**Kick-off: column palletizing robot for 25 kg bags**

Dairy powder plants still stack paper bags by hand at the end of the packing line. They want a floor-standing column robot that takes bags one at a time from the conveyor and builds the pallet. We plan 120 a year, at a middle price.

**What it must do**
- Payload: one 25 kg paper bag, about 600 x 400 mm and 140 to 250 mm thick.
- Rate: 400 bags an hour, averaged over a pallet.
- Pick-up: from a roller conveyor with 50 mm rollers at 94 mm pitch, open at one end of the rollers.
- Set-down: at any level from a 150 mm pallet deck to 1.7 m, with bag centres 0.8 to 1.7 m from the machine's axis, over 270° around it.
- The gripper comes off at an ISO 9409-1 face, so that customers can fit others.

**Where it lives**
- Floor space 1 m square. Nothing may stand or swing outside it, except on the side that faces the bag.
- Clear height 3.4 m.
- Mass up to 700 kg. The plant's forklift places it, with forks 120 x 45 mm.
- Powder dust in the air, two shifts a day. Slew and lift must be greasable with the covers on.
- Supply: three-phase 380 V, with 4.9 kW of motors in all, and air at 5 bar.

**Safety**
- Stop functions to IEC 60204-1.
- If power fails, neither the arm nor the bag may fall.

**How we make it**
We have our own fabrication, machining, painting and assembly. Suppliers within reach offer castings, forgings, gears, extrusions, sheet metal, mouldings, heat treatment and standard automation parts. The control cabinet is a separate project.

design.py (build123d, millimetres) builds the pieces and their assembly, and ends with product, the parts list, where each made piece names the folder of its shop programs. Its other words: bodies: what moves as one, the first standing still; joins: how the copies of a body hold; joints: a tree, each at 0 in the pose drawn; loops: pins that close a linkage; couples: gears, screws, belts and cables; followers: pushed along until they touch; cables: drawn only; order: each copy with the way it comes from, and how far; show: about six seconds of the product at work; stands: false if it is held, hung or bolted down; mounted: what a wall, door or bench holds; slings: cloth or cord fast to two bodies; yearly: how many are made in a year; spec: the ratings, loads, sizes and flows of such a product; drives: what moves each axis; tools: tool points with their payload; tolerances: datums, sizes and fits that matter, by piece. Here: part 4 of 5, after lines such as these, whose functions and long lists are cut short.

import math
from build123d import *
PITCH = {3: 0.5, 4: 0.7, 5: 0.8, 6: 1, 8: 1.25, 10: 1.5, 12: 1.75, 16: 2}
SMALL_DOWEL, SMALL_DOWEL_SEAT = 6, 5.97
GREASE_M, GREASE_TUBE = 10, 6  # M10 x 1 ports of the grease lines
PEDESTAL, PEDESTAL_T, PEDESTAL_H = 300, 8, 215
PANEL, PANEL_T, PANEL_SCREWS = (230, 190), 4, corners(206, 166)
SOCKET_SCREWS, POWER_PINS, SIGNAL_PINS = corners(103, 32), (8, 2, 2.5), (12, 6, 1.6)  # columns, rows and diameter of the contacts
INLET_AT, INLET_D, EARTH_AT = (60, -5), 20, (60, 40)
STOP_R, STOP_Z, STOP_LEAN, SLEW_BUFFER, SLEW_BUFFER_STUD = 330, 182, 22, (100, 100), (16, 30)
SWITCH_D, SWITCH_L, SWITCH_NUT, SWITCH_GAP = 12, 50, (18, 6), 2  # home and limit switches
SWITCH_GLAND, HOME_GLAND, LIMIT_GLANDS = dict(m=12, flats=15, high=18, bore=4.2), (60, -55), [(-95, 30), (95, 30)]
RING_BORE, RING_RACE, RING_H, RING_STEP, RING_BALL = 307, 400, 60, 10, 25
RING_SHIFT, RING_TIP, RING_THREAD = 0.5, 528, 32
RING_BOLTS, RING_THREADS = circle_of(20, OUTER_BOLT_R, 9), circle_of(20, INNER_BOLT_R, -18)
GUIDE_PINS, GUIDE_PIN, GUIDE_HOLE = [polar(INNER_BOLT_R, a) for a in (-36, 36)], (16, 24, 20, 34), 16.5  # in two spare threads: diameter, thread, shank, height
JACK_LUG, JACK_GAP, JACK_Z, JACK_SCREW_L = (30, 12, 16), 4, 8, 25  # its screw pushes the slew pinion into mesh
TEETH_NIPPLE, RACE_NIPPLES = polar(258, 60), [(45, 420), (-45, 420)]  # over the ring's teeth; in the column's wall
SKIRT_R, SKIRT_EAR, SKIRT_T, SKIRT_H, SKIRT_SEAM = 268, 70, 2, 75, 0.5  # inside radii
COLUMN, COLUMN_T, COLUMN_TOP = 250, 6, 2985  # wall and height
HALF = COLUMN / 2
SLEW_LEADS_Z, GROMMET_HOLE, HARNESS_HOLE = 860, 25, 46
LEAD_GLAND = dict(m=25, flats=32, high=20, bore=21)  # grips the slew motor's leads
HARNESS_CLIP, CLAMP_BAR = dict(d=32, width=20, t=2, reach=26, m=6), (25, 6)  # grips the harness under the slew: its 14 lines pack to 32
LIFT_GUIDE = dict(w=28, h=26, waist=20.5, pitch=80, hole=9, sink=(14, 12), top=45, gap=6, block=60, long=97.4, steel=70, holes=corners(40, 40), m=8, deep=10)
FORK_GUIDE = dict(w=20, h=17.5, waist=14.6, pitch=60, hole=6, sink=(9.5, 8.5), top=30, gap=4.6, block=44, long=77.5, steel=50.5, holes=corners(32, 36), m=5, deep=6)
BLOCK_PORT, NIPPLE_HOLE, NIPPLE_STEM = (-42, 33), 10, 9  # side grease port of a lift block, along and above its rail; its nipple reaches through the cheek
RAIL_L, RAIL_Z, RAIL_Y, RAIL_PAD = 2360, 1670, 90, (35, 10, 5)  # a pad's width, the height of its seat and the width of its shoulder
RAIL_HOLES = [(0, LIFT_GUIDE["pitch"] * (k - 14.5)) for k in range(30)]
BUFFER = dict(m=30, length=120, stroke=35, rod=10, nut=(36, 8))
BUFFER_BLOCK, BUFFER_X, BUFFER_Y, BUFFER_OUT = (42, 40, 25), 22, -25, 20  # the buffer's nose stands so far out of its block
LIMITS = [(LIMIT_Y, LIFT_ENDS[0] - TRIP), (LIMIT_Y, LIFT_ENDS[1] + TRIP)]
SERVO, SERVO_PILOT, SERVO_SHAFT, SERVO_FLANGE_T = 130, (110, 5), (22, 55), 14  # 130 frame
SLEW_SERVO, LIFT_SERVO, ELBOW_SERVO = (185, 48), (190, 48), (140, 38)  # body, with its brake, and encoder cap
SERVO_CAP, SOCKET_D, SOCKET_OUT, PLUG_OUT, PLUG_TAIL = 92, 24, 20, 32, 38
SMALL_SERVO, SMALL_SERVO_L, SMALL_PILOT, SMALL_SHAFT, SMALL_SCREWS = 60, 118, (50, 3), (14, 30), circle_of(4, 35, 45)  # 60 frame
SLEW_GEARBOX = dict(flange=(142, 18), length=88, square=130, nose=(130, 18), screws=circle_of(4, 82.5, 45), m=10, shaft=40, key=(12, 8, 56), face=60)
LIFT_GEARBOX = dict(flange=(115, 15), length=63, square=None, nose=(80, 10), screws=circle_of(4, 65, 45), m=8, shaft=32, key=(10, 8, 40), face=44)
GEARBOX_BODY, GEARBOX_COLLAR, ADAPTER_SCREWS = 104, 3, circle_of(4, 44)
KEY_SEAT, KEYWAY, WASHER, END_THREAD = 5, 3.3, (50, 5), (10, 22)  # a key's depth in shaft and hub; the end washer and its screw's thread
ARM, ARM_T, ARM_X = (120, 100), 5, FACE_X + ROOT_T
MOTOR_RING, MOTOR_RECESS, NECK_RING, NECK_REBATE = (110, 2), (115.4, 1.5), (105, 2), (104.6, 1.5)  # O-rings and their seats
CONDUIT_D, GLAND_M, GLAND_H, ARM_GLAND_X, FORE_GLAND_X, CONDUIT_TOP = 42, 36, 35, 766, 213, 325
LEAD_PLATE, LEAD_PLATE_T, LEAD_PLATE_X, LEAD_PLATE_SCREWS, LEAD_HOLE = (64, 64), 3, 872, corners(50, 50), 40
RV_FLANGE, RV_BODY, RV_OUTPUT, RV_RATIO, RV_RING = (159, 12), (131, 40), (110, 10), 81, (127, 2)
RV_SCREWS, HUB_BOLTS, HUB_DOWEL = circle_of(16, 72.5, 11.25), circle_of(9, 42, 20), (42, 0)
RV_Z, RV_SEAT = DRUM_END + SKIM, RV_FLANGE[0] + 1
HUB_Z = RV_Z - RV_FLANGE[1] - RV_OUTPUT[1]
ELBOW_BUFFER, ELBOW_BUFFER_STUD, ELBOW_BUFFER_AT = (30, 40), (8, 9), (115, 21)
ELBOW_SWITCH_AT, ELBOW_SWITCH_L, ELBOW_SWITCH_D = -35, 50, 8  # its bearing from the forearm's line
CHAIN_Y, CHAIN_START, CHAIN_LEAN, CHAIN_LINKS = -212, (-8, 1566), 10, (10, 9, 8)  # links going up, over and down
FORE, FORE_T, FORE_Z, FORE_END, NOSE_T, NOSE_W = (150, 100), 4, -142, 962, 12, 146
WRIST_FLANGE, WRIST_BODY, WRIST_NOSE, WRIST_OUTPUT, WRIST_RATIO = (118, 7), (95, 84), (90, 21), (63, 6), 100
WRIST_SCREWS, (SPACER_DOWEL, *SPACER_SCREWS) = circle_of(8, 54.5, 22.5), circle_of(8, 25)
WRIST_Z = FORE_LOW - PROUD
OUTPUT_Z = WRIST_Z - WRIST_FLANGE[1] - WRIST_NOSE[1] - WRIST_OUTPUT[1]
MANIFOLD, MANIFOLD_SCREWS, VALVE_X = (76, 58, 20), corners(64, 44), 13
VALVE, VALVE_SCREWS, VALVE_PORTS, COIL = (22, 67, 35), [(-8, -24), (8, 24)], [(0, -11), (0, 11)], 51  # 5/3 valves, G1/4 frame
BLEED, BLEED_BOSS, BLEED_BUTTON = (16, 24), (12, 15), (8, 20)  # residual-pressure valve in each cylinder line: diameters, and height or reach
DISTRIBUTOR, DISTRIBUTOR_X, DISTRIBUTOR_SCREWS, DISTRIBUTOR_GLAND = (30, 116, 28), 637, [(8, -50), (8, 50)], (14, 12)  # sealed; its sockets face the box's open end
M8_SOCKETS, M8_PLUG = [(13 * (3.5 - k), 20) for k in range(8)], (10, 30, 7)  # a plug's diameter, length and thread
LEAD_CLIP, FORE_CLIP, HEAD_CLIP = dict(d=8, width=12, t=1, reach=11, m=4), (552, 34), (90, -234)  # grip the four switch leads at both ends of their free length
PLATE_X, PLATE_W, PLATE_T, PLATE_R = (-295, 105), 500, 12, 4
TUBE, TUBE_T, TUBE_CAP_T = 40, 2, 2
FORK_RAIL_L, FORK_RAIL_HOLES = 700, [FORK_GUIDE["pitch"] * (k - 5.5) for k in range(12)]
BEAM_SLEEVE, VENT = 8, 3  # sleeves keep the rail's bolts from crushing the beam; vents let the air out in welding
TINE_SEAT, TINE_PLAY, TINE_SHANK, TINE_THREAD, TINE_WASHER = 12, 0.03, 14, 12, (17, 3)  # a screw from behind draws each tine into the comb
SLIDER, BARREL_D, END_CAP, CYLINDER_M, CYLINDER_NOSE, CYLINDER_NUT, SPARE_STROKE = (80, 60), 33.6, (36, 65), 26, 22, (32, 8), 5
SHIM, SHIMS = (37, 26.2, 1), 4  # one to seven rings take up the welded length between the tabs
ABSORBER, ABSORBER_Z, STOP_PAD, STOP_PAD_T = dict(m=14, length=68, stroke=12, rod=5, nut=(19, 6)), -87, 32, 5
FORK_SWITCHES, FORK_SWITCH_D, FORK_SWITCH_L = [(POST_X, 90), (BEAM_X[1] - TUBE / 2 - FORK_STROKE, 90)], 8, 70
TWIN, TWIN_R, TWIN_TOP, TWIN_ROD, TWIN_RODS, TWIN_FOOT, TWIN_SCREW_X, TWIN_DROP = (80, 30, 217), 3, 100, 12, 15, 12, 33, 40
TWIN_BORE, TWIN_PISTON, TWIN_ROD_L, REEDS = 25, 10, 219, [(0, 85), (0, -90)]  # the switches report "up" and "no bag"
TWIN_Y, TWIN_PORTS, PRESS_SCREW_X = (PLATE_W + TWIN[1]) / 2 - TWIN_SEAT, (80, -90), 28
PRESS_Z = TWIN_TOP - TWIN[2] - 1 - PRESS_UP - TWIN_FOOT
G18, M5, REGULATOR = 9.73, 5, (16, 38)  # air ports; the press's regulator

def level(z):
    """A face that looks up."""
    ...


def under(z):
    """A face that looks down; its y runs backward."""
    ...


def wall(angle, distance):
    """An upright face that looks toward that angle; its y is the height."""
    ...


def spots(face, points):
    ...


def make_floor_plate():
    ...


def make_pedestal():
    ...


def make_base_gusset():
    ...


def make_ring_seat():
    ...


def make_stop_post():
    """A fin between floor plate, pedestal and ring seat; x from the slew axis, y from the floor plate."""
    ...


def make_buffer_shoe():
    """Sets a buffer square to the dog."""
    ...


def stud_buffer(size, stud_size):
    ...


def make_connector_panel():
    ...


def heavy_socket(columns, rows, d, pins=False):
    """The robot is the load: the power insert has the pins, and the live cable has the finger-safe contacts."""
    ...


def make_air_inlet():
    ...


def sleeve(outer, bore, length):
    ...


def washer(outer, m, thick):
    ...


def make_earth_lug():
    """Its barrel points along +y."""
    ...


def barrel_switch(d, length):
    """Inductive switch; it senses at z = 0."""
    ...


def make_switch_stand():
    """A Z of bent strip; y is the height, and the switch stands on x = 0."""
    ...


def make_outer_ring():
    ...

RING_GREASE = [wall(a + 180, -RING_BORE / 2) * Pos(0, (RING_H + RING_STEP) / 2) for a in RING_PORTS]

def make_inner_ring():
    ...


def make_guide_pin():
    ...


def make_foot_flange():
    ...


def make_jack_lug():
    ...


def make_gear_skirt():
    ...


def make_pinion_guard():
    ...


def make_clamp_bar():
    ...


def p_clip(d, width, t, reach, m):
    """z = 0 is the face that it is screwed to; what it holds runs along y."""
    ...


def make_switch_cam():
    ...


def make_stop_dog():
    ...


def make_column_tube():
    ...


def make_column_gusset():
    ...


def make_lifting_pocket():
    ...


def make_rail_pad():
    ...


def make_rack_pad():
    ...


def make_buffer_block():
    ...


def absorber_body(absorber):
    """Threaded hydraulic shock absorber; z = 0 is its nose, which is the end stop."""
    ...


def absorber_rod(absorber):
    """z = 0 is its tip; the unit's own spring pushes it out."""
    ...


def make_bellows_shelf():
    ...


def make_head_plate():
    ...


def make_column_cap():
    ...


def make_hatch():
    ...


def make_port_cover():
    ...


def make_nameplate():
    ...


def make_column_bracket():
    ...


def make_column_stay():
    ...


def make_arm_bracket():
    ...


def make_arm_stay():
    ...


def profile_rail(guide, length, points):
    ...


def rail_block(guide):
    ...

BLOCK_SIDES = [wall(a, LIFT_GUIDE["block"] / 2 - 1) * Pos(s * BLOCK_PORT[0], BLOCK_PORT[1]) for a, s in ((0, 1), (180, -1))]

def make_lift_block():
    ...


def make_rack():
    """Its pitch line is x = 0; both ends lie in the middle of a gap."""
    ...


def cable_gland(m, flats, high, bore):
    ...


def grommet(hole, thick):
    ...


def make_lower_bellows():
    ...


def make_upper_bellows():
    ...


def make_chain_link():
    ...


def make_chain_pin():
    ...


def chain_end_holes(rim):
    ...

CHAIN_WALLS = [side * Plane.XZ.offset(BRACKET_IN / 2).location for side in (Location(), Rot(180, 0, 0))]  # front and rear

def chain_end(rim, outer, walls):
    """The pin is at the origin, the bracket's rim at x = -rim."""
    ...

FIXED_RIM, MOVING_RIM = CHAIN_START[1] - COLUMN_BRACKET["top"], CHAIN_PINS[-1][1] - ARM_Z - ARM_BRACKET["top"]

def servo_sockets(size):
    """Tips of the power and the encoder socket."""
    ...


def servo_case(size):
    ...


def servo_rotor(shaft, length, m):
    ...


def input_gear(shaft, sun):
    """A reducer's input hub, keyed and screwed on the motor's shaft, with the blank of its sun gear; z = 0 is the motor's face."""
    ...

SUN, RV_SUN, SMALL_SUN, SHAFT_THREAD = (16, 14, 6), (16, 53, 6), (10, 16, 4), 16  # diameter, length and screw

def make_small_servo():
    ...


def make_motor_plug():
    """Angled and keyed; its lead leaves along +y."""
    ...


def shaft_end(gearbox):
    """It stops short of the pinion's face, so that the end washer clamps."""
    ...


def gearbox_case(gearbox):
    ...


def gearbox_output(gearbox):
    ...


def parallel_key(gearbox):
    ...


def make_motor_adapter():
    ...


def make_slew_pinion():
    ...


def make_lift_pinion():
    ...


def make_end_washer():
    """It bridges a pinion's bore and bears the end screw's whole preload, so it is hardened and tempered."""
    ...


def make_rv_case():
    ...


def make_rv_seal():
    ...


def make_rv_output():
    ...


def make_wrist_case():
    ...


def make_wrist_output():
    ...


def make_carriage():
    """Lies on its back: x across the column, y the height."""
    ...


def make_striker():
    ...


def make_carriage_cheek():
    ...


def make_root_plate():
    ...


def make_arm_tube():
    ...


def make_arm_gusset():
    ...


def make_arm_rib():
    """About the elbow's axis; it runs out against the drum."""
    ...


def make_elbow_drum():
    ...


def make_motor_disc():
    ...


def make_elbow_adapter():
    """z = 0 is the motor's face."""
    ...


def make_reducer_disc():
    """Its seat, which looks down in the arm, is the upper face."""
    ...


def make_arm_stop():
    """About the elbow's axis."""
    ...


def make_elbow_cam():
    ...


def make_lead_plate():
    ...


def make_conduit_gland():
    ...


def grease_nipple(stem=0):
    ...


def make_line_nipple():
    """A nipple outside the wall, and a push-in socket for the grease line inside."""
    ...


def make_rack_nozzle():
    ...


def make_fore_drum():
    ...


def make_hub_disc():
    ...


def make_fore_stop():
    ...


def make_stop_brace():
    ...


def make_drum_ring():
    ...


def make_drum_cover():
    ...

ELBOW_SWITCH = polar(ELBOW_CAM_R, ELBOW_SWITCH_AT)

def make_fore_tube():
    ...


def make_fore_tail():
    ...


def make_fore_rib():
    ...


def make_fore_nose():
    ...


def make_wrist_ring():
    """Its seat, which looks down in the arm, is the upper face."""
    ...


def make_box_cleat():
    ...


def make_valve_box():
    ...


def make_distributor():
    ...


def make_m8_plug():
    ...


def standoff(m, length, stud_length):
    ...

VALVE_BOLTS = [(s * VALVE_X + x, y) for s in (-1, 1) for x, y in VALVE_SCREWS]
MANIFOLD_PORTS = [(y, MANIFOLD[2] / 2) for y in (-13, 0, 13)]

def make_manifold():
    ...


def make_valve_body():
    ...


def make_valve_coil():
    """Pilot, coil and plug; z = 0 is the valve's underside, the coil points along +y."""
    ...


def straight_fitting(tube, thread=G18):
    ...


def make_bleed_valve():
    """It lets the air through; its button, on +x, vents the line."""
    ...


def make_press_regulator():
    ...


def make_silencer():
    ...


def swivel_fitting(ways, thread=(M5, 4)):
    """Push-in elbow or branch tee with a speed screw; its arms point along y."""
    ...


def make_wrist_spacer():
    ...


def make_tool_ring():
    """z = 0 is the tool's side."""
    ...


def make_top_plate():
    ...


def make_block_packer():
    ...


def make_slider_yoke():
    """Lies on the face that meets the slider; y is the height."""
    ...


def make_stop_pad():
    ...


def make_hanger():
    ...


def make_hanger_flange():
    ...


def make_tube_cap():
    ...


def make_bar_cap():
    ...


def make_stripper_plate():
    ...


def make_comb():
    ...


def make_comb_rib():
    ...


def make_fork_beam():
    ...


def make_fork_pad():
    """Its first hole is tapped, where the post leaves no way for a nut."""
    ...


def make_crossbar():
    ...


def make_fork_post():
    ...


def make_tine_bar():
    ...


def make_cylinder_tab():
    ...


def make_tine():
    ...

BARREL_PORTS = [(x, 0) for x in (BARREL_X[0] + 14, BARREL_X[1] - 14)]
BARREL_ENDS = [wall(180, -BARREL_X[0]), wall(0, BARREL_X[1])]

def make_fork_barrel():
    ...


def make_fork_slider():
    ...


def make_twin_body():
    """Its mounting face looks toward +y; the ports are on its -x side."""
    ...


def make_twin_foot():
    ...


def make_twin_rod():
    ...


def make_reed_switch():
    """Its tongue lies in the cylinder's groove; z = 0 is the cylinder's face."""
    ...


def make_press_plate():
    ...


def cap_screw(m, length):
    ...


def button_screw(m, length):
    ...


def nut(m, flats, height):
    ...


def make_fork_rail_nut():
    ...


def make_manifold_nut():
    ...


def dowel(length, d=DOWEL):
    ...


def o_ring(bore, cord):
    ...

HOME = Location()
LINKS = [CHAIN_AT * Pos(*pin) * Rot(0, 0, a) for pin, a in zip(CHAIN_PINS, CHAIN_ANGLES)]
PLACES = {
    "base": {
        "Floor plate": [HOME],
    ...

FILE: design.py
# Screws by use: standard, thread, length; all but the earth screws go in with medium threadlocker
SCREWS = {
    "Panel screw": (4762, 6, 12), "Socket screw": (4762, 4, 10), "Earth screw": (4762, 6, 12), "Ring bolt": (4762, 16, 45),
    "Foot bolt": (4762, 16, 40), "Cap screw": (4762, 8, 12), "Cover screw": (7380, 5, 8), "Nameplate screw": (7380, 3, 6), "Lift rail screw": (4762, 8, 22),
    "Rack screw": (4762, 6, 30), "Column cuff screw": (7380, 4, 8), "Column bracket screw": (4762, 6, 10), "Fixed end screw": (4762, 5, 10),
    "Slew reducer screw": (4762, 10, 35), "Slew adapter screw": (4762, 6, 16), "Slew motor screw": (4762, 8, 30), "End screw": (7380, 10, 25),
    "Lift block screw": (4762, 8, 16), "Striker screw": (4762, 8, 30), "Cheek screw": (7380, 4, 10), "Carriage cuff screw": (7380, 4, 8),
    "Lift reducer screw": (4762, 8, 30), "Lift adapter screw": (4762, 6, 16), "Lift motor screw": (4762, 8, 30), "Root bolt": (4762, 10, 30),
    "Elbow reducer screw": (4762, 6, 20), "Elbow motor screw": (4762, 8, 25), "Lead plate screw": (4762, 4, 8),
    "Arm bracket screw": (4762, 5, 8), "Moving end screw": (4762, 5, 10), "Hub bolt": (4762, 10, 40), "Drum cover screw": (7380, 4, 8),
    "Wrist reducer screw": (4762, 5, 16), "Wrist motor screw": (4762, 5, 16), "Distributor screw": (4762, 4, 25), "Box screw": (4762, 4, 8), "Manifold screw": (4762, 4, 30),
    "Valve screw": (4762, 3, 40), "Spacer screw": (4762, 6, 20), "Tool bolt": (7380, 8, 25), "Fork block screw": (4762, 5, 30), "Yoke screw": (4762, 8, 30),
    "Hanger screw": (4762, 6, 30), "Press cylinder screw": (4762, 6, 45), "Rail end screw": (4762, 5, 16), "Fork rail screw": (4762, 5, 65), "Press plate screw": (7380, 5, 16),
    "Slew input screw": (4762, 6, 30), "Lift input screw": (4762, 6, 30), "Elbow input screw": (4762, 6, 70), "Wrist input screw": (4762, 4, 30), "Reed switch screw": (7380, 3, 10),
    "Harness clamp screw": (4762, 6, 10), "Guard screw": (7380, 6, 10), "Tine screw": (7380, 6, 12), "Bond screw": (4762, 6, 8), "Jack screw": (4762, 6, JACK_SCREW_L), "Lead clip screw": (4762, 4, 8),
    "Stand screw": (4762, 6, 16), "Elbow adapter screw": (4762, 6, 22),
}


def places(name):
    return [p for table in PLACES.values() for p in table.get(name, [])]


def placed(name, part=None):
    """Every copy of a piece; a screw is taken from its table."""
    if part is None:
        standard, m, length = SCREWS[name]
        part = (cap_screw if standard == 4762 else button_screw)(m, length)
    return [p * part for p in places(name)]


if __name__ == "__main__":
    assembly = Compound(children=[
        *placed("Floor plate", make_floor_plate()),  # Floor plate
        *placed("Pedestal", make_pedestal()),  # Pedestal
        *placed("Base gusset", make_base_gusset()),  # Base gusset
        *placed("Ring seat", make_ring_seat()),  # Ring seat
        *placed("Stop post", make_stop_post()),  # Stop post
        *placed("Buffer shoe", make_buffer_shoe()),  # Buffer shoe
        *placed("Slew buffer", stud_buffer(SLEW_BUFFER, SLEW_BUFFER_STUD)),  # Slew buffer
        *placed("Connector panel", make_connector_panel()),  # Connector panel
        *placed("Panel screw"),  # Panel screw
        *placed("Power socket", heavy_socket(*POWER_PINS, pins=True)),  # Power socket
        *placed("Signal socket", heavy_socket(*SIGNAL_PINS)),  # Signal socket
        *placed("Socket screw"),  # Socket screw
        *placed("Air inlet", make_air_inlet()),  # Air inlet
        *placed("Air inlet nut", nut(INLET_D, 24, 5)),  # Air inlet nut
        *placed("Earth screw"),  # Earth screw
        *placed("Earth lock washer", washer(11, 6, 0.7)),  # Earth lock washer
        *placed("Earth lug", make_earth_lug()),  # Earth lug
        *placed("Earth nut", nut(6, 10, 5.2)),  # Earth nut
        *placed("Bond screw"),  # Bond screw
        *placed("Clamp bar", make_clamp_bar()),  # Clamp bar
        *placed("Harness clamp", p_clip(**HARNESS_CLIP)),  # Harness clamp
        *placed("Harness clamp screw"),  # Harness clamp screw
        *placed("Switch stand", make_switch_stand()),  # Switch stand
        *placed("Stand screw"),  # Stand screw
        *placed("Switch gland", cable_gland(**SWITCH_GLAND)),  # Switch gland
        *placed("Home switch", barrel_switch(SWITCH_D, SWITCH_L)),  # Home switch
        *placed("Switch nut", nut(SWITCH_D, *SWITCH_NUT)),  # Switch nut
        *placed("Slewing ring outer", make_outer_ring()),  # Slewing ring outer
        *placed("Ring bolt"),  # Ring bolt
        *placed("Slewing ring inner", make_inner_ring()),  # Slewing ring inner
        *placed("Foot flange", make_foot_flange()),  # Foot flange
        *placed("Foot bolt"),  # Foot bolt
        *placed("Guide pin", make_guide_pin()),  # Guide pin
        *placed("Ring fitting", straight_fitting(GREASE_TUBE, GREASE_M)),  # Ring fitting
        *placed("Line nipple", make_line_nipple()),  # Line nipple
        *placed("Jack lug", make_jack_lug()),  # Jack lug
        *placed("Jack screw"),  # Jack screw
        *placed("Jack nut", nut(6, 10, 5.2)),  # Jack nut
        *placed("Gear skirt", make_gear_skirt()),  # Gear skirt
        *placed("Stop dog", make_stop_dog()),  # Stop dog
        *placed("Switch cam", make_switch_cam()),  # Switch cam
        *placed("Guard post", standoff(6, SKIRT_H, 10)),  # Guard post
        *placed("Pinion guard", make_pinion_guard()),  # Pinion guard
        *placed("Guard screw"),  # Guard screw
        *placed("Column tube", make_column_tube()),  # Column tube
        *placed("Column harness grommet", grommet(HARNESS_HOLE, COLUMN_T)),  # Column harness grommet
        *placed("Column gusset", make_column_gusset()),  # Column gusset
        *placed("Lifting pocket", make_lifting_pocket()),  # Lifting pocket
        *placed("Rail pad", make_rail_pad()),  # Rail pad
        *placed("Rack pad", make_rack_pad()),  # Rack pad
        *placed("Buffer block", make_buffer_block()),  # Buffer block
        *placed("Bellows shelf", make_bellows_shelf()),  # Bellows shelf
        *placed("Head plate", make_head_plate()),  # Head plate
        *placed("Column cap", make_column_cap()),  # Column cap
        *placed("Cap screw"),  # Cap screw
        *placed("Hatch", make_hatch()),  # Hatch
        *placed("Port cover", make_port_cover()),  # Port cover
        *placed("Cover screw"),  # Cover screw
        *placed("Nameplate", make_nameplate()),  # Nameplate
        *placed("Nameplate screw"),  # Nameplate screw
        *placed("Lead gland", cable_gland(**LEAD_GLAND)),  # Lead gland
        *placed("Lift rail", profile_rail(LIFT_GUIDE, RAIL_L, RAIL_HOLES)),  # Lift rail
        *placed("Lift rail screw"),  # Lift rail screw
        *placed("Rack", make_rack()),  # Rack
        *placed("Rack screw"),  # Rack screw
        *placed("Rack dowel", dowel(32, SMALL_DOWEL)),  # Rack dowel
        *placed("Buffer", absorber_body(BUFFER)),  # Buffer
        *placed("Buffer rod", absorber_rod(BUFFER)),  # Buffer rod
        *placed("Buffer nut", nut(BUFFER["m"], *BUFFER["nut"])),  # Buffer nut
        *placed("Limit switch", barrel_switch(SWITCH_D, SWITCH_L)),  # Limit switch
        *placed("Lower bellows", make_lower_bellows()),  # Lower bellows
        *placed("Upper bellows", make_upper_bellows()),  # Upper bellows
        *placed("Column cuff screw"),  # Column cuff screw
        *placed("Column bracket", make_column_bracket()),  # Column bracket
        *placed("Column stay", make_column_stay()),  # Column stay
        *placed("Column bracket screw"),  # Column bracket screw
        *placed("Chain fixed end", chain_end(FIXED_RIM, False, CHAIN_WALLS[:1])),  # Chain fixed end
        *placed("Fixed end screw"),  # Fixed end screw
        *placed("Chain pin", make_chain_pin()),  # Chain pin
        *placed("Slew reducer", gearbox_case(SLEW_GEARBOX)),  # Slew reducer
        *placed("Slew reducer screw"),  # Slew reducer screw
        *placed("Motor adapter", make_motor_adapter()),  # Motor adapter
        *placed("Slew adapter screw"),  # Slew adapter screw
        *placed("Slew motor", servo_case(SLEW_SERVO)),  # Slew motor
        *placed("Slew motor screw"),  # Slew motor screw
        *placed("Motor plug", make_motor_plug()),  # Motor plug
        *placed("Slew reducer output", gearbox_output(SLEW_GEARBOX)),  # Slew reducer output
        *placed("Slew key", parallel_key(SLEW_GEARBOX)),  # Slew key
        *placed("Slew pinion", make_slew_pinion()),  # Slew pinion
        *placed("End washer", make_end_washer()),  # End washer
        *placed("End screw"),  # End screw
        *placed("Slew rotor", servo_rotor(SERVO_SHAFT, SLEW_SERVO[0], SUN[2])),  # Slew rotor
        *placed("Slew reducer input", input_gear(SERVO_SHAFT, SUN)),  # Slew reducer input
        *placed("Slew input screw"),  # Slew input screw
        *placed("Lift block", make_lift_block()),  # Lift block
        *placed("Block nipple", grease_nipple(NIPPLE_STEM)),  # Block nipple
        *placed("Carriage", make_carriage()),  # Carriage
        *placed("Lift block screw"),  # Lift block screw
        *placed("Striker", make_striker()),  # Striker
        *placed("Striker screw"),  # Striker screw
        *placed("Rack nozzle", make_rack_nozzle()),  # Rack nozzle
        *placed("Carriage cheek", make_carriage_cheek()),  # Carriage cheek
        *placed("Cheek screw"),  # Cheek screw
        *placed("Carriage cuff screw"),  # Carriage cuff screw
        *placed("Lift reducer", gearbox_case(LIFT_GEARBOX)),  # Lift reducer
        *placed("Lift reducer screw"),  # Lift reducer screw
        *placed("Lift adapter screw"),  # Lift adapter screw
        *placed("Lift motor", servo_case(LIFT_SERVO)),  # Lift motor
        *placed("Lift motor screw"),  # Lift motor screw
        *placed("Root plate", make_root_plate()),  # Root plate
        *placed("Root bolt"),  # Root bolt
        *placed("Root dowel", dowel(24)),  # Root dowel
        *placed("Arm tube", make_arm_tube()),  # Arm tube
        *placed("Arm gusset", make_arm_gusset()),  # Arm gusset
        *placed("Arm rib", make_arm_rib()),  # Arm rib
        *placed("Elbow drum", make_elbow_drum()),  # Elbow drum
        *placed("Motor disc", make_motor_disc()),  # Motor disc
        *placed("Reducer disc", make_reducer_disc()),  # Reducer disc
        *placed("Elbow reducer", make_rv_case()),  # Elbow reducer
        *placed("Elbow reducer seal", make_rv_seal()),  # Elbow reducer seal
        *placed("Reducer O-ring", o_ring(*RV_RING)),  # Reducer O-ring
        *placed("Elbow reducer screw"),  # Elbow reducer screw
        *placed("Adapter O-ring", o_ring(*NECK_RING)),  # Adapter O-ring
        *placed("Elbow adapter", make_elbow_adapter()),  # Elbow adapter
        *placed("Elbow adapter screw"),  # Elbow adapter screw
        *placed("Motor O-ring", o_ring(*MOTOR_RING)),  # Motor O-ring
        *placed("Elbow motor", servo_case(ELBOW_SERVO)),  # Elbow motor
        *placed("Elbow motor screw"),  # Elbow motor screw
        *placed("Grease nipple", grease_nipple()),  # Grease nipple
        *placed("Grease plug", button_screw(6, 8)),  # Grease plug
        *placed("Arm stop", make_arm_stop()),  # Arm stop
        *placed("Elbow cam", make_elbow_cam()),  # Elbow cam
        *placed("Elbow buffer", stud_buffer(ELBOW_BUFFER, ELBOW_BUFFER_STUD)),  # Elbow buffer
        *placed("Lead plate", make_lead_plate()),  # Lead plate
        *placed("Lead plate screw"),  # Lead plate screw
        *placed("Plate grommet", grommet(GROMMET_HOLE, LEAD_PLATE_T)),  # Plate grommet
        *placed("Arm grommet", grommet(GROMMET_HOLE, ARM_T)),  # Arm grommet
        *placed("Conduit gland", make_conduit_gland()),  # Conduit gland
        *placed("Arm harness grommet", grommet(HARNESS_HOLE, ARM_T)),  # Arm harness grommet
        *placed("Arm bracket", make_arm_bracket()),  # Arm bracket
        *placed("Arm stay", make_arm_stay()),  # Arm stay
        *placed("Arm bracket screw"),  # Arm bracket screw
        *placed("Chain moving end", chain_end(MOVING_RIM, True, CHAIN_WALLS)),  # Chain moving end
        *placed("Moving end screw"),  # Moving end screw
        *placed("Chain link", make_chain_link()),  # Chain link
        *placed("Lift reducer output", gearbox_output(LIFT_GEARBOX)),  # Lift reducer output
        *placed("Lift key", parallel_key(LIFT_GEARBOX)),  # Lift key
        *placed("Lift pinion", make_lift_pinion()),  # Lift pinion
        *placed("Lift rotor", servo_rotor(SERVO_SHAFT, LIFT_SERVO[0], SUN[2])),  # Lift rotor
        *placed("Lift reducer input", input_gear(SERVO_SHAFT, SUN)),  # Lift reducer input
        *placed("Lift input screw"),  # Lift input screw
        *placed("Elbow rotor", servo_rotor(SERVO_SHAFT, ELBOW_SERVO[0], SUN[2])),  # Elbow rotor
        *placed("Elbow reducer input", input_gear(SERVO_SHAFT, RV_SUN)),  # Elbow reducer input
        *placed("Elbow input screw"),  # Elbow input screw
        *placed("Elbow reducer output", make_rv_output()),  # Elbow reducer output
        *placed("Hub disc", make_hub_disc()),  # Hub disc
        *placed("Hub bolt"),  # Hub bolt
        *placed("Hub dowel", dowel(24)),  # Hub dowel
        *placed("Fore stop", make_fore_stop()),  # Fore stop
        *placed("Stop brace", make_stop_brace()),  # Stop brace
        *placed("Elbow switch", barrel_switch(ELBOW_SWITCH_D, ELBOW_SWITCH_L)),  # Elbow switch
        *placed("Elbow switch nut", nut(ELBOW_SWITCH_D, 13, 4)),  # Elbow switch nut
        *placed("Fore drum", make_fore_drum()),  # Fore drum
        *placed("Drum ring", make_drum_ring()),  # Drum ring
        *placed("Drum cover", make_drum_cover()),  # Drum cover
        *placed("Drum cover screw"),  # Drum cover screw
        *placed("Fore tube", make_fore_tube()),  # Fore tube
        *placed("Fore nose", make_fore_nose()),  # Fore nose
        *placed("Fore tail", make_fore_tail()),  # Fore tail
        *placed("Fore rib", make_fore_rib()),  # Fore rib
        *placed("Wrist ring", make_wrist_ring()),  # Wrist ring
        *placed("Wrist reducer", make_wrist_case()),  # Wrist reducer
        *placed("Wrist reducer screw"),  # Wrist reducer screw
        *placed("Wrist motor", make_small_servo()),  # Wrist motor
        *placed("Wrist motor screw"),  # Wrist motor screw
        *placed("Fore grommet", grommet(GROMMET_HOLE, FORE_T)),  # Fore grommet
        *placed("Box cleat", make_box_cleat()),  # Box cleat
        *placed("Distributor", make_distributor()),  # Distributor
        *placed("Distributor screw"),  # Distributor screw
        *placed("Distributor plug", make_m8_plug()),  # Distributor plug
        *placed("Lead clip", p_clip(**LEAD_CLIP)),  # Lead clip
        *placed("Lead clip screw"),  # Lead clip screw
        *placed("Valve box", make_valve_box()),  # Valve box
        *placed("Box screw"),  # Box screw
        *placed("Manifold", make_manifold()),  # Manifold
        *placed("Manifold screw"),  # Manifold screw
        *placed("Manifold nut", make_manifold_nut()),  # Manifold nut
        *placed("Valve", make_valve_body()),  # Valve
        *placed("Valve coil", make_valve_coil()),  # Valve coil
        *placed("Valve screw"),  # Valve screw
        *placed("Bleed valve", make_bleed_valve()),  # Bleed valve
        *placed("Valve fitting", straight_fitting(8)),  # Valve fitting
        *placed("Press regulator", make_press_regulator()),  # Press regulator
        *placed("Supply fitting", straight_fitting(10)),  # Supply fitting
        *placed("Silencer", make_silencer()),  # Silencer
        *placed("Wrist rotor", servo_rotor(SMALL_SHAFT, SMALL_SERVO_L - 20, SMALL_SUN[2])),  # Wrist rotor
        *placed("Wrist reducer input", input_gear(SMALL_SHAFT, SMALL_SUN)),  # Wrist reducer input
        *placed("Wrist input screw"),  # Wrist input screw
        *placed("Wrist reducer output", make_wrist_output()),  # Wrist reducer output
        *placed("Wrist spacer", make_wrist_spacer()),  # Wrist spacer
        *placed("Spacer screw"),  # Spacer screw
        *placed("Spacer dowel", dowel(16, SMALL_DOWEL)),  # Spacer dowel
        *placed("Tool ring", make_tool_ring()),  # Tool ring
        *placed("Top plate", make_top_plate()),  # Top plate
        *placed("Tool bolt"),  # Tool bolt
        *placed("Tool dowel", dowel(20)),  # Tool dowel
        *placed("Block packer", make_block_packer()),  # Block packer
        *placed("Fork block", rail_block(FORK_GUIDE)),  # Fork block
        *placed("Fork block screw"),  # Fork block screw
        *placed("Fork slider", make_fork_slider()),  # Fork slider
        *placed("Slider yoke", make_slider_yoke()),  # Slider yoke
        *placed("Yoke screw"),  # Yoke screw
        *placed("Fork absorber", absorber_body(ABSORBER)),  # Fork absorber
        *placed("Absorber rod", absorber_rod(ABSORBER)),  # Absorber rod
        *placed("Absorber nut", nut(ABSORBER["m"], *ABSORBER["nut"])),  # Absorber nut
        *placed("Fork switch", barrel_switch(FORK_SWITCH_D, FORK_SWITCH_L)),  # Fork switch
        *placed("Fork switch nut", nut(FORK_SWITCH_D, 13, 4)),  # Fork switch nut
        *placed("Hanger flange", make_hanger_flange()),  # Hanger flange
        *placed("Hanger", make_hanger()),  # Hanger
        *placed("Hanger cap", make_tube_cap()),  # Hanger cap
        *placed("Hanger screw"),  # Hanger screw
        *placed("Hanger nut", nut(6, 10, 5.2)),  # Hanger nut
        *placed("Stripper plate", make_stripper_plate()),  # Stripper plate
        *placed("Press cylinder", make_twin_body()),  # Press cylinder
        *placed("Press cylinder screw"),  # Press cylinder screw
        *placed("Reed switch", make_reed_switch()),  # Reed switch
        *placed("Reed switch screw"),  # Reed switch screw
        *placed("Branch tee", swivel_fitting((1, -1))),  # Branch tee
        *placed("Air elbow", swivel_fitting((1,))),  # Air elbow
        *placed("Fork beam", make_fork_beam()),  # Fork beam
        *placed("Fork pad", make_fork_pad()),  # Fork pad
        *placed("Beam cap", make_tube_cap()),  # Beam cap
        *placed("Crossbar", make_crossbar()),  # Crossbar
        *placed("Stop pad", make_stop_pad()),  # Stop pad
        *placed("Fork post", make_fork_post()),  # Fork post
        *placed("Tine bar", make_tine_bar()),  # Tine bar
        *placed("Bar cap", make_bar_cap()),  # Bar cap
        *placed("Comb", make_comb()),  # Comb
        *placed("Comb rib", make_comb_rib()),  # Comb rib
        *placed("Tine", make_tine()),  # Tine
        *placed("Tine washer", washer(TINE_WASHER[0], 6, TINE_WASHER[1])),  # Tine washer
        *placed("Tine screw"),  # Tine screw
        *placed("Cylinder tab", make_cylinder_tab()),  # Cylinder tab
        *placed("Fork cylinder", make_fork_barrel()),  # Fork cylinder
        *placed("Cylinder shim", sleeve(*SHIM)),  # Cylinder shim
        *placed("Cylinder nut", nut(CYLINDER_M, *CYLINDER_NUT)),  # Cylinder nut
        *placed("Fork elbow", swivel_fitting((1,), (G18, 6))),  # Fork elbow
        *placed("Fork rail", profile_rail(FORK_GUIDE, FORK_RAIL_L, [(0, y) for y in FORK_RAIL_HOLES])),  # Fork rail
        *placed("Rail end screw"),  # Rail end screw
        *placed("Fork rail screw"),  # Fork rail screw
        *placed("Beam sleeve", sleeve(BEAM_SLEEVE, 5.3, TUBE - TUBE_T)),  # Beam sleeve
        *placed("Fork rail nut", make_fork_rail_nut()),  # Fork rail nut
        *placed("Press rod", make_twin_rod()),  # Press rod
        *placed("Press foot", make_twin_foot()),  # Press foot
        *placed("Press plate", make_press_plate()),  # Press plate
        *placed("Press plate screw"),  # Press plate screw
    ])


# ================================================================ the product
def copies(name, body=None):
    """The names of a piece's copies, in the whole robot or in one body."""
    owners = [owner for owner, table in PLACES.items() for _ in table.get(name, [])]
    return [f"{name}-{k + 1}" for k, owner in enumerate(owners) if body in (None, owner)]


def point(frame, *at):
    return [round(v, 3) for v in (frame * Pos(*at or (0, 0, 0))).position]


def way(frame, *along):
    return [round(v, 5) for v in ((frame * Pos(*along or (0, 0, 1))).position - frame.position).normalized()]


def made(material, finish, *names):
    return {name: {"folder": name.lower().replace(" ", "_"), "material": material, "finish": finish} for name in names}


def bought(name, material, finish, grams, *threads):
    return {"bought": name, "material": material, "finish": finish, "grams": grams, **({"threads": [t for group in threads for t in group]} if threads else {})}


def tapped(face, points, d, depth, pitch=None, male=False):
    return [{"male": male, "d": d, "pitch": pitch or PITCH[d], "from": point(p), "to": point(p, 0, 0, -depth)} for p in spots(face, points)]


def stud(d, length, pitch=None, face=HOME):
    return tapped(face, [(0, 0)], d, length, pitch, male=True)


def socket_threads(size):
    return [t for tip in servo_sockets(size) for t in stud(SOCKET_D, 12, 1.5, tip)]


def rotor_thread(shaft, sun):
    return tapped(under(-shaft[1]), [(0, 0)], sun[2], SHAFT_THREAD)


def shaft_thread(gearbox):
    return tapped(under(shaft_end(gearbox)), [(0, 0)], *END_THREAD)


def absorber_nut(absorber, grams):
    m, high = absorber["m"], absorber["nut"][1]
    return bought(f"shock absorber lock nut M{m} x {ABSORBER_PITCH}", "steel", "zinc steel", grams, tapped(level(high), [(0, 0)], m, high, ABSORBER_PITCH))


STEEL, STRONG_STEEL, SHEET, ALLOY = "mild steel S235", "structural steel S355", "steel DC01", "aluminium 6061-T6"
WHITE, BLACK = "#e6e4ee paint", "#1d1f26 paint"
SLEWING_RING = "four-point ball slewing bearing 011.25.400, external gear module 5, 103 teeth, shift +0.5, both rings tapped M16, sealed"
SLEW_SERVO_NAME = "AC servo motor 130 frame, 1.5 kW, 380 V, 7.2 N m, 2000 rpm, with 24 V brake and multiturn absolute encoder"
LIFT_SERVO_NAME = "AC servo motor 130 frame, 2 kW, 380 V, 9.55 N m, 2000 rpm, with 16 N m 24 V brake and multiturn absolute encoder"
ELBOW_SERVO_NAME = "AC servo motor 130 frame, 1 kW, 380 V, 4.8 N m, 2000 rpm, with 8 N m 24 V brake for emergency stops of 250 J and multiturn absolute encoder"
WRIST_SERVO_NAME = "AC servo motor 60 frame, 400 W, 220 V, 1.27 N m, 3000 rpm, with multiturn absolute encoder"
SLEW_GEAR = "planetary reducer size 142, 20:1, 540 N m, keyed shaft 40 on taper roller bearings, 12 kN radial"
LIFT_GEAR = "planetary reducer size 115, 10:1, 230 N m, keyed shaft 32, 6.7 kN radial"
ELBOW_GEAR, WRIST_GEAR = "cycloidal reducer size 42N, 81:1, 412 N m, with main bearings, lip seal and input gear", "planetary reducer size 90, 100:1, 160 N m, flange output on taper roller bearings"
CHAIN = "drag chain 35 x 75, pitch 66, with end brackets, brass M5 inserts and strain-relief combs"
RODLESS = "magnetically coupled rodless air cylinder 32 x 480, strong coupling of 588 N"
TWIN_NAME = "compact twin-rod air cylinder 25 x 175, magnetic piston, rubber bumpers, two pairs of mounting holes"
VALVE_NAME = "pneumatic solenoid valve 5/3, closed centre, for a manifold, 24 V DC 3 W coils with diode, lamp and hand override"
BUFFER_NAME = "adjustable hydraulic shock absorber M30 x 1.5, 35 stroke, 196 J, with return spring"
ABSORBER_NAME = "hydraulic shock absorber M14 x 1.5, 12 stroke, 20 J, with return spring and stop face"
G18_PITCH, GLAND_PITCH, SWITCH_PITCH, GREASE_PITCH, ABSORBER_PITCH = 0.907, 1.5, 1, 1, 1.5

PIECES = {
    **made(STEEL, WHITE, "Floor plate", "Pedestal", "Base gusset", "Ring seat", "Switch cam", "Jack lug", "Column tube", "Column gusset", "Rail pad", "Rack pad", "Buffer block",
           "Bellows shelf", "Head plate", "Root plate", "Arm tube", "Arm gusset", "Arm rib", "Elbow drum", "Motor disc", "Reducer disc", "Hub disc", "Fore drum", "Drum ring", "Fore tube",
           "Fore nose", "Wrist ring", "Box cleat", "Hanger flange", "Hanger", "Fork beam", "Crossbar", "Fork post", "Tine bar", "Comb", "Cylinder tab", "Clamp bar", "Fork pad",
           "Comb rib", "Buffer shoe", "Arm stop", "Fore stop", "Connector panel", "Elbow cam", "Fore tail", "Fore rib", "Stop brace", "Stop pad"),
    **made(STRONG_STEEL, WHITE, "Foot flange", "Stop post", "Stop dog"),
    **made(SHEET, WHITE, "Gear skirt", "Pinion guard", "Column cap", "Port cover", "Column bracket", "Column stay", "Arm bracket", "Arm stay", "Lead plate", "Drum cover", "Valve box", "Stripper plate", "Bar cap",
           "Switch stand"),
    **{name: {"folder": "tube_cap", "material": SHEET, "finish": WHITE} for name in ("Hanger cap", "Beam cap")},
    **made(STRONG_STEEL, BLACK, "Lifting pocket"),
    **made(STEEL, BLACK, "Carriage"),
    **made(SHEET, BLACK, "Hatch", "Carriage cheek"),
    **made(STEEL, "blackened steel", "Striker"),
    **made("steel C45", "blackened steel", "End washer"),

    **made("case-hardening steel 16MnCr5", "steel", "Slew pinion", "Lift pinion"),
    **made("stainless steel 304", "stainless steel", "Nameplate"),
    **made("alloy steel 42CrMo4", "chrome", "Tine"),
    **made(ALLOY, "aluminium", "Wrist spacer", "Tool ring", "Top plate", "Block packer", "Slider yoke", "Press plate"),
    **made(ALLOY, "black anodised aluminium", "Motor adapter", "Elbow adapter"),
    **{name: {"bought": f"ISO{standard} M{m}x{length}", "finish": "zinc steel" if name == "Tine screw" else "blackened steel"} for name, (standard, m, length) in SCREWS.items()},
    "Fork rail nut": bought("serrated flange nut M5, class 8, DIN 6923", "steel", "blackened steel", 2.1, tapped(level(5), [(0, 0)], 5, 5)),
    "Beam sleeve": bought("spacer sleeve 8 x 5.3 x 38", "steel", "zinc steel", 8.4),
    "Tine washer": bought("thick washer DIN 7349 6.4 x 17 x 3", "steel", "zinc steel", 4.6),
    "Manifold nut": {"bought": "ISO10511 M4"},
    "Earth nut": {"bought": "ISO4032 M6"},
    "Jack nut": {"bought": "ISO4032 M6"},
    "Earth lock washer": bought("serrated lock washer DIN 6798 A 6.4", "spring steel", "zinc steel", 0.35),
    "Earth lug": bought("ring terminal M6 for 4 mm2", "copper", "tin", 2.5),
    "Harness clamp": bought("rubber-lined P-clip DIN 3016, 32 x 20", "steel", "zinc steel", 28),
    "Lead clip": bought("rubber-lined P-clip DIN 3016, 8 x 12", "steel", "zinc steel", 5),
    "Guard post": bought("hexagon standoff M6 x 75, male and female", "steel", "zinc steel", 48, stud(6, 10), tapped(level(SKIRT_H), [(0, 0)], 6, 12)),
    **{f"{link} harness grommet": bought(f"rubber grommet for a 46 mm hole in {t} mm plate", "rubber NBR", "black rubber", 6) for link, t in (("Column", COLUMN_T), ("Arm", ARM_T))},
    "Switch nut": {"bought": "ISO4035 M12x1"},
    "Fork switch nut": {"bought": "ISO4035 M8x1"},
    "Elbow switch nut": {"bought": "ISO4035 M8x1"},
    "Hanger nut": {"bought": "ISO4032 M6"},
    "Root dowel": {"bought": "ISO2338 8x24"},
    "Hub dowel": {"bought": "ISO2338 8x24"},
    "Tool dowel": {"bought": "ISO2338 8x20"},
    "Rack dowel": {"bought": "ISO2338 6x32"},
    "Spacer dowel": {"bought": "ISO2338 6x16"},
    "Motor O-ring": {"bought": "ORING 110x2"},
    "Adapter O-ring": {"bought": "ORING 105x2"},
    "Reducer O-ring": {"bought": "ORING 127x2"},
    "Power socket": bought("heavy-duty connector, panel housing 16B, male insert, 16 pins and leading earth, 500 V 16 A, keyed", "aluminium A380", "grey paint", 260),
    "Signal socket": bought("heavy-duty connector, panel housing 16B, female insert, 72 poles and earth, 250 V 10 A, keyed", "aluminium A380", "grey paint", 260),
    "Air inlet": bought("push-in bulkhead union, 10 mm tube, 10 bar", "brass", "nickel", 60, stud(INLET_D, 20, 1.5)),
    "Air inlet nut": bought("lock nut M20 x 1.5", "brass", "nickel", 10, tapped(level(5), [(0, 0)], INLET_D, 5, 1.5)),
    "Slew buffer": bought("cellular polyurethane crane buffer 100 x 100, 785 J in 75 mm, stud M16", "TPU", "yellow plastic", 650, stud(*SLEW_BUFFER_STUD)),
    "Elbow buffer": bought("polyurethane stop buffer 30 x 40, 90 Shore A, 70 J, stud M8", "TPU", "#ece8dc rubber", 45, stud(*ELBOW_BUFFER_STUD)),
    "Elbow switch": bought("flush inductive proximity switch M8, 3 mm range, 24 V PNP, normally closed", "brass", "nickel", 16, stud(ELBOW_SWITCH_D, ELBOW_SWITCH_L, SWITCH_PITCH)),
    "Guide pin": bought("tapered guide pin 16 x 34 with a threaded shank M16", "steel", "blackened steel", 80, stud(*GUIDE_PIN[:2])),
    **{name: bought(f"inductive proximity switch M12, 4 mm range, 24 V PNP, normally {contact}", "brass", "nickel", 40, stud(SWITCH_D, SWITCH_L, SWITCH_PITCH))
       for name, contact in (("Home switch", "open"), ("Limit switch", "closed"))},
    "Fork switch": bought("inductive proximity switch M8, 3 mm range, 24 V PNP", "brass", "nickel", 20, stud(FORK_SWITCH_D, FORK_SWITCH_L, SWITCH_PITCH)),
    "Slewing ring outer": bought(SLEWING_RING, "alloy steel 42CrMo4", "dark steel", 29000, tapped(under(0), RING_BOLTS, 16, RING_THREAD)),
    "Slewing ring inner": bought(SLEWING_RING, "alloy steel 42CrMo4", "dark steel", 21000, tapped(level(RING_H + RING_STEP), RING_THREADS, 16, RING_THREAD),
                                 *[tapped(port, [(0, 0)], GREASE_M, 8, GREASE_PITCH) for port in RING_GREASE]),
    "Lift rail": bought("profile rail 30, 2360 long", "bearing steel", "ground steel", 10500),
    "Lift block": bought("profile rail carriage 30, standard, preloaded and sealed, 38.7 kN", "bearing steel", "ground steel", 880, tapped(level(LIFT_GUIDE["top"]), LIFT_GUIDE["holes"], 8, LIFT_GUIDE["deep"]),
                         *[tapped(side, [(0, 0)], 6, 8) for side in BLOCK_SIDES]),
    "Fork rail": bought("profile rail 20, 700 long", "bearing steel", "ground steel", 1550),
    "Fork block": bought("profile rail carriage 20, standard, 17.8 kN", "bearing steel", "#16302a paint", 300, tapped(level(FORK_GUIDE["top"]), FORK_GUIDE["holes"], 5, FORK_GUIDE["deep"])),
    "Rack": bought("gear rack module 2.5, 24 x 24 x 2011, hardened and ground", "steel C45", "ground steel", 7900),
    "Buffer": bought(BUFFER_NAME, "steel", "blackened steel", 560, stud(BUFFER["m"], BUFFER["length"], ABSORBER_PITCH)),
    "Buffer rod": bought(BUFFER_NAME, "steel", "chrome", 35),
    "Buffer nut": absorber_nut(BUFFER, 28),
    "Lower bellows": bought("pleated way cover, coated fabric with steel end strips, 270 wide, 56 folds 25 deep", "fabric", "#1b1d24 fabric", 1300),
    "Upper bellows": bought("pleated way cover, coated fabric with steel end strips, 270 wide, 58 folds 25 deep", "fabric", "#1b1d24 fabric", 1350),
    "Chain link": bought(CHAIN, "PA6-GF30", "#24242c plastic", 85),
    "Chain pin": bought(CHAIN, "acetal (POM)", "#c8d23c plastic", 2),
    **{name: bought(CHAIN, "PA6-GF30", "#24242c plastic", 90, *[tapped(face, chain_end_holes(rim), 5, 6) for face in walls])
       for name, rim, walls in (("Chain fixed end", FIXED_RIM, CHAIN_WALLS[:1]), ("Chain moving end", MOVING_RIM, CHAIN_WALLS))},
    **{f"{name} grommet": bought(f"rubber grommet for a 25 mm hole in {t} mm plate", "rubber NBR", "black rubber", 3)
       for name, t in (("Arm", ARM_T), ("Fore", FORE_T), ("Plate", LEAD_PLATE_T))},
    "Lead gland": bought("split cable gland M25 x 1.5 with a clamping insert for two leads", "PA6", "black plastic", 15, stud(LEAD_GLAND["m"], 8, GLAND_PITCH)),
    "Switch gland": bought("cable gland M12 x 1.5 for a lead of 3.5 to 7 mm", "PA6", "black plastic", 4, stud(SWITCH_GLAND["m"], 8, GLAND_PITCH)),
    "Conduit gland": bought("conduit gland M36 x 1.5 for 42 mm corrugated conduit", "PA6", "black plastic", 40, stud(GLAND_M, 10, GLAND_PITCH)),
    "Grease nipple": bought("grease nipple DIN 71412 A M6", "steel", "zinc steel", 3, stud(6, 6)),
    "Block nipple": bought("long grease nipple M6, head to DIN 71412, black", "steel", "blackened steel", 6, stud(6, 6)),
    "Line nipple": bought("bulkhead grease nipple M10 x 1 for a 6 mm line", "steel", "zinc steel", 14, stud(GREASE_M, 6, GREASE_PITCH)),
    "Ring fitting": bought("push-in grease fitting M10 x 1 for a 6 mm line", "brass", "nickel", 14, stud(GREASE_M, 6, GREASE_PITCH)),
    "Rack nozzle": bought("angled grease nozzle M6", "brass", "brass", 15, stud(6, 6)),
    "Grease plug": bought("sealing screw M6 x 8 with an O-ring under its head", "steel", "zinc steel", 3, stud(6, 8)),
    "Motor plug": bought("angled servo plug M24, keyed, 500 V 15 A", "zinc", "black plastic", 90, tapped(HOME, [(0, 0)], SOCKET_D, 12, 1.5)),
    "Slew motor": bought(SLEW_SERVO_NAME, "aluminium", BLACK, 7400, socket_threads(SLEW_SERVO)),
    "Slew rotor": bought(SLEW_SERVO_NAME, "steel", "steel", 2200, rotor_thread(SERVO_SHAFT, SUN)),
    "Lift motor": bought(LIFT_SERVO_NAME, "aluminium", BLACK, 8400, socket_threads(LIFT_SERVO)),
    "Lift rotor": bought(LIFT_SERVO_NAME, "steel", "steel", 2600, rotor_thread(SERVO_SHAFT, SUN)),
    "Elbow motor": bought(ELBOW_SERVO_NAME, "aluminium", BLACK, 6000, socket_threads(ELBOW_SERVO)),
    "Elbow rotor": bought(ELBOW_SERVO_NAME, "steel", "steel", 1700, rotor_thread(SERVO_SHAFT, SUN)),
    "Wrist motor": bought(WRIST_SERVO_NAME, "aluminium", BLACK, 1000),
    "Wrist rotor": bought(WRIST_SERVO_NAME, "steel", "steel", 300, rotor_thread(SMALL_SHAFT, SMALL_SUN)),
    "Slew reducer": bought(SLEW_GEAR, "steel", "aluminium", 9000, tapped(level(SLEW_GEARBOX["length"]), ADAPTER_SCREWS, 6, 14)),
    "Slew reducer output": bought(SLEW_GEAR, "steel", "steel", 2700, shaft_thread(SLEW_GEARBOX)),
    "Slew reducer input": bought(SLEW_GEAR, "steel", "steel", 250),
    "Lift reducer": bought(LIFT_GEAR, "steel", "aluminium", 3400, tapped(level(LIFT_GEARBOX["length"]), ADAPTER_SCREWS, 6, 14)),
    "Lift reducer output": bought(LIFT_GEAR, "steel", "steel", 1300, shaft_thread(LIFT_GEARBOX)),
    "Lift reducer input": bought(LIFT_GEAR, "steel", "steel", 250),
    "Slew key": bought("parallel key DIN 6885 A 12 x 8 x 56", "steel C45", "steel", 40),
    "Lift key": bought("parallel key DIN 6885 A 10 x 8 x 40", "steel C45", "steel", 24),
    "Elbow reducer": bought(ELBOW_GEAR, "steel", "blackened steel", 1700),
    "Elbow reducer seal": bought(ELBOW_GEAR, "rubber NBR", "black rubber", 20),
    "Elbow reducer output": bought(ELBOW_GEAR, "steel", "steel", 4300, tapped(under(HUB_Z - RV_Z), HUB_BOLTS, 10, 20)),
    "Elbow reducer input": bought(ELBOW_GEAR, "steel", "steel", 310),
    "Wrist reducer": bought(WRIST_GEAR, "steel", "dark steel", 2500, tapped(level(WRIST_BODY[1]), SMALL_SCREWS, 5, 12)),
    "Wrist reducer output": bought(WRIST_GEAR, "steel", "steel", 1300, tapped(under(OUTPUT_Z - WRIST_Z), SPACER_SCREWS, 6, 12)),
    "Wrist reducer input": bought(WRIST_GEAR, "steel", "steel", 90),
    "Distributor": bought("passive distributor box, eight M8 sockets with lamps, IP67, 24 V 2 A, with moulded lead", "PBT-GF30", "grey plastic", 130, tapped(wall(180, DISTRIBUTOR[0] / 2), M8_SOCKETS, 8, M8_PLUG[2] + 1, 1)),
    "Distributor plug": bought("moulded plug M8, three poles, keyed and screw-locked, IP67, 24 V 4 A", "TPU", "black plastic", 6, stud(8, M8_PLUG[2], 1)),
    "Manifold": bought("valve manifold, two stations, G1/8", "aluminium", "aluminium", 190, tapped(level(MANIFOLD[2]), VALVE_BOLTS, 3, 8),
                       tapped(wall(180, MANIFOLD[0] / 2), MANIFOLD_PORTS[1:2], G18, 8, G18_PITCH), tapped(wall(0, MANIFOLD[0] / 2), MANIFOLD_PORTS[::2], G18, 8, G18_PITCH)),
    "Valve": bought(VALVE_NAME, "aluminium", "aluminium", 110, tapped(level(VALVE[2]), VALVE_PORTS, G18, 8, G18_PITCH)),
    "Valve coil": bought(VALVE_NAME, "PA6", "black plastic", 95),
    "Bleed valve": bought("push-button residual-pressure release valve, swivelling, G1/8 male and female", "brass", "nickel", 35, stud(G18, 6, G18_PITCH), tapped(level(BLEED[1]), [(0, 0)], G18, 8, G18_PITCH)),
    "Valve fitting": bought("push-in fitting G1/8, 8 mm tube, 10 bar", "brass", "nickel", 14, stud(G18, 6, G18_PITCH)),
    "Press regulator": bought("screw-in pressure regulator G1/8 with reverse flow, 8 mm tube, preset to 1.5 bar", "brass", "nickel", 35, stud(G18, 6, G18_PITCH)),
    "Supply fitting": bought("push-in fitting G1/8, 10 mm tube, 10 bar", "brass", "nickel", 18, stud(G18, 6, G18_PITCH)),
    "Silencer": bought("sintered silencer G1/8", "bronze", "brass", 8, stud(G18, 6, G18_PITCH)),
    "Air elbow": bought("push-in elbow M5 with speed screw, 8 mm tube", "brass", "nickel", 14, stud(M5, 4)),
    "Fork elbow": bought("push-in elbow G1/8 with speed screw, 8 mm tube", "brass", "nickel", 22, stud(G18, 6, G18_PITCH)),
    "Branch tee": bought("push-in branch tee M5 with speed screw, 8 mm tube", "brass", "nickel", 18, stud(M5, 4)),
    "Fork cylinder": bought(RODLESS, "stainless steel", "stainless steel", 1300, tapped(wall(270, END_CAP[0] / 2), BARREL_PORTS, G18, 8, G18_PITCH),
                            *[stud(CYLINDER_M, CYLINDER_NOSE, 1.5, end * level(CYLINDER_NOSE)) for end in BARREL_ENDS]),
    "Fork slider": bought(RODLESS, "aluminium", "aluminium", 950),
    "Cylinder shim": bought("shim ring DIN 988 26 x 37 x 1", "steel", "steel", 4.2),
    "Fork absorber": bought(ABSORBER_NAME, "steel", "nickel", 60, stud(ABSORBER["m"], ABSORBER["length"], ABSORBER_PITCH)),
    "Absorber rod": bought(ABSORBER_NAME, "steel", "chrome", 5),
    "Absorber nut": absorber_nut(ABSORBER, 8),
    "Cylinder nut": bought("cylinder mounting nut M26 x 1.5", "steel", "zinc steel", 22, tapped(level(CYLINDER_NUT[1]), [(0, 0)], CYLINDER_M, CYLINDER_NUT[1], 1.5)),
    "Press cylinder": bought(TWIN_NAME, "aluminium", "aluminium", 880, tapped(wall(180, TWIN[0] / 2), [(0, z) for z in TWIN_PORTS], M5, 6), tapped(wall(270, TWIN[1] / 2 - 4), REEDS, 3, 6)),
    "Press rod": bought(TWIN_NAME, "steel", "chrome", 210),
    "Press foot": bought(TWIN_NAME, "aluminium", "black anodised aluminium", 60, tapped(under(PRESS_Z), [(s * PRESS_SCREW_X, 0) for s in (-1, 1)], 5, TWIN_FOOT)),
    "Reed switch": bought("reed switch for an air cylinder, 24 V 100 mA", "PA6", "grey plastic", 1),
}
PIECES["Arm tube"]["threads"] = tapped(HOME, [(ARM_GLAND_X, 0)], GLAND_M, ARM_T, GLAND_PITCH)
PIECES["Fore tube"]["threads"] = [*tapped(level(FORE_Z), [(FORE_GLAND_X, 0)], GLAND_M, FORE_T, GLAND_PITCH), *tapped(level(FORE_Z), [ELBOW_SWITCH], ELBOW_SWITCH_D, FORE_T, SWITCH_PITCH)]
PIECES["Pedestal"]["threads"] = tapped(wall(0, PEDESTAL / 2), LIMIT_GLANDS, SWITCH_GLAND["m"], PEDESTAL_T, GLAND_PITCH)
PIECES["Connector panel"]["threads"] = tapped(level(PANEL_T), [HOME_GLAND], SWITCH_GLAND["m"], PANEL_T, GLAND_PITCH)
PIECES["Column tube"]["threads"] = [*tapped(wall(0, HALF), LIMITS, SWITCH_D, COLUMN_T, SWITCH_PITCH), *tapped(wall(90, HALF), [(0, SLEW_LEADS_Z)], LEAD_GLAND["m"], COLUMN_T, GLAND_PITCH),
                                    *tapped(wall(90, HALF), RACE_NIPPLES, GREASE_M, COLUMN_T, GREASE_PITCH)]
PIECES["Top plate"]["threads"] = tapped(HOME, FORK_SWITCHES, FORK_SWITCH_D, PLATE_T, SWITCH_PITCH)
PIECES["Buffer block"]["threads"] = tapped(level(BUFFER_BLOCK[2]), [(BUFFER_X, 0)], BUFFER["m"], BUFFER_BLOCK[2], ABSORBER_PITCH)


def welds(name, *onto):
    """MAG welds: every copy of a piece to each of these copies."""
    return [[copy, other, "weld"] for copy in copies(name) for other in onto]


def paired(name, onto, how="weld"):
    return [[copy, other, how] for copy, other in zip(copies(name), onto)]


JOINS = [
    *welds("Pedestal", "Floor plate-1", "Ring seat-1"), *welds("Base gusset", "Floor plate-1", "Pedestal-1"),
    *welds("Foot flange", "Column tube-1", "Gear skirt-1", "Stop dog-1", "Jack lug-1"), *welds("Switch cam", "Stop dog-1"), *welds("Column gusset", "Foot flange-1", "Column tube-1"),
    *[w for name in ("Lifting pocket", "Rail pad", "Rack pad", "Buffer block", "Bellows shelf", "Head plate") for w in welds(name, "Column tube-1")],
    *welds("Arm tube", "Root plate-1", "Elbow drum-1"), *welds("Arm gusset", "Root plate-1", "Arm tube-1"), *welds("Arm rib", "Arm tube-1", "Elbow drum-1"),
    *welds("Elbow drum", "Motor disc-1", "Reducer disc-1"), *welds("Fore drum", "Hub disc-1", "Drum ring-1"),
    *welds("Fore tube", "Fore drum-1", "Hub disc-1", "Fore nose-1", "Fore tail-1", "Stop brace-1", "Wrist ring-1", *copies("Fore rib"), *copies("Box cleat")),
    *paired("Hanger", copies("Hanger flange")), *paired("Hanger", copies("Hanger cap")), *welds("Hanger", "Stripper plate-1"),
    *welds("Crossbar", *copies("Fork beam")), *paired("Beam cap", copies("Fork beam")[::-1] + copies("Fork beam")), *paired("Fork post", copies("Fork beam")), *paired("Cylinder tab", copies("Crossbar")),
    *welds("Tine bar", *copies("Fork post"), *copies("Bar cap"), "Comb-1"),
    *welds("Clamp bar", "Pedestal-1"), *paired("Fork pad", copies("Fork beam")), *welds("Comb rib", "Comb-1", "Tine bar-1"),
    *welds("Stop post", "Floor plate-1", "Pedestal-1", "Ring seat-1", *copies("Buffer shoe")), *paired("Stop pad", copies("Crossbar")),
    *welds("Arm stop", "Arm tube-1"), *welds("Fore stop", "Hub disc-1", "Fore tube-1"), *welds("Elbow cam", "Reducer disc-1"),
    *[[f"{link} harness grommet-1", f"{link} tube-1", "snap"] for link in ("Column", "Arm")],
    *welds("Column stay", "Column bracket-1"), *welds("Arm stay", "Arm bracket-1"),
    *paired("Press rod", sorted(2 * copies("Press foot")), "press"),
    ["Reducer O-ring-1", "Elbow reducer-1", "snap"],  # stretched into its groove
    *paired("Rack dowel", 2 * ["Rack pad-1"], "press"), ["Spacer dowel-1", "Wrist spacer-1", "press"], ["Tool ring-1", "Wrist spacer-1", "press"],
    *paired("Root dowel", 2 * ["Carriage-1"], "press"), ["Hub dowel-1", "Hub disc-1", "press"], ["Tool dowel-1", "Top plate-1", "press"],
    ["Plate grommet-1", "Lead plate-1", "snap"], ["Arm grommet-1", "Arm tube-1", "snap"], *paired("Fore grommet", 2 * ["Fore tube-1"], "snap"),
]


def hinge(name, on, frame, moves=None, **more):
    return {"name": name, "type": "hinge", "on": on, "moves": moves or name, "at": point(frame), "axis": way(frame), **more}


def slide(name, on, moves, frame, along, low, high):
    return {"name": name, "type": "slide", "on": on, "moves": moves, "at": point(frame), "axis": way(frame, *along), "range": [low, high]}


CHAIN_TOP = CHAIN_LINKS[0] + CHAIN_LINKS[1] // 2 + 1  # the pin at which the two strands meet
LINK_BODIES = ["column", *(f"link {k + 1}" for k in range(len(LINKS))), "arm"]
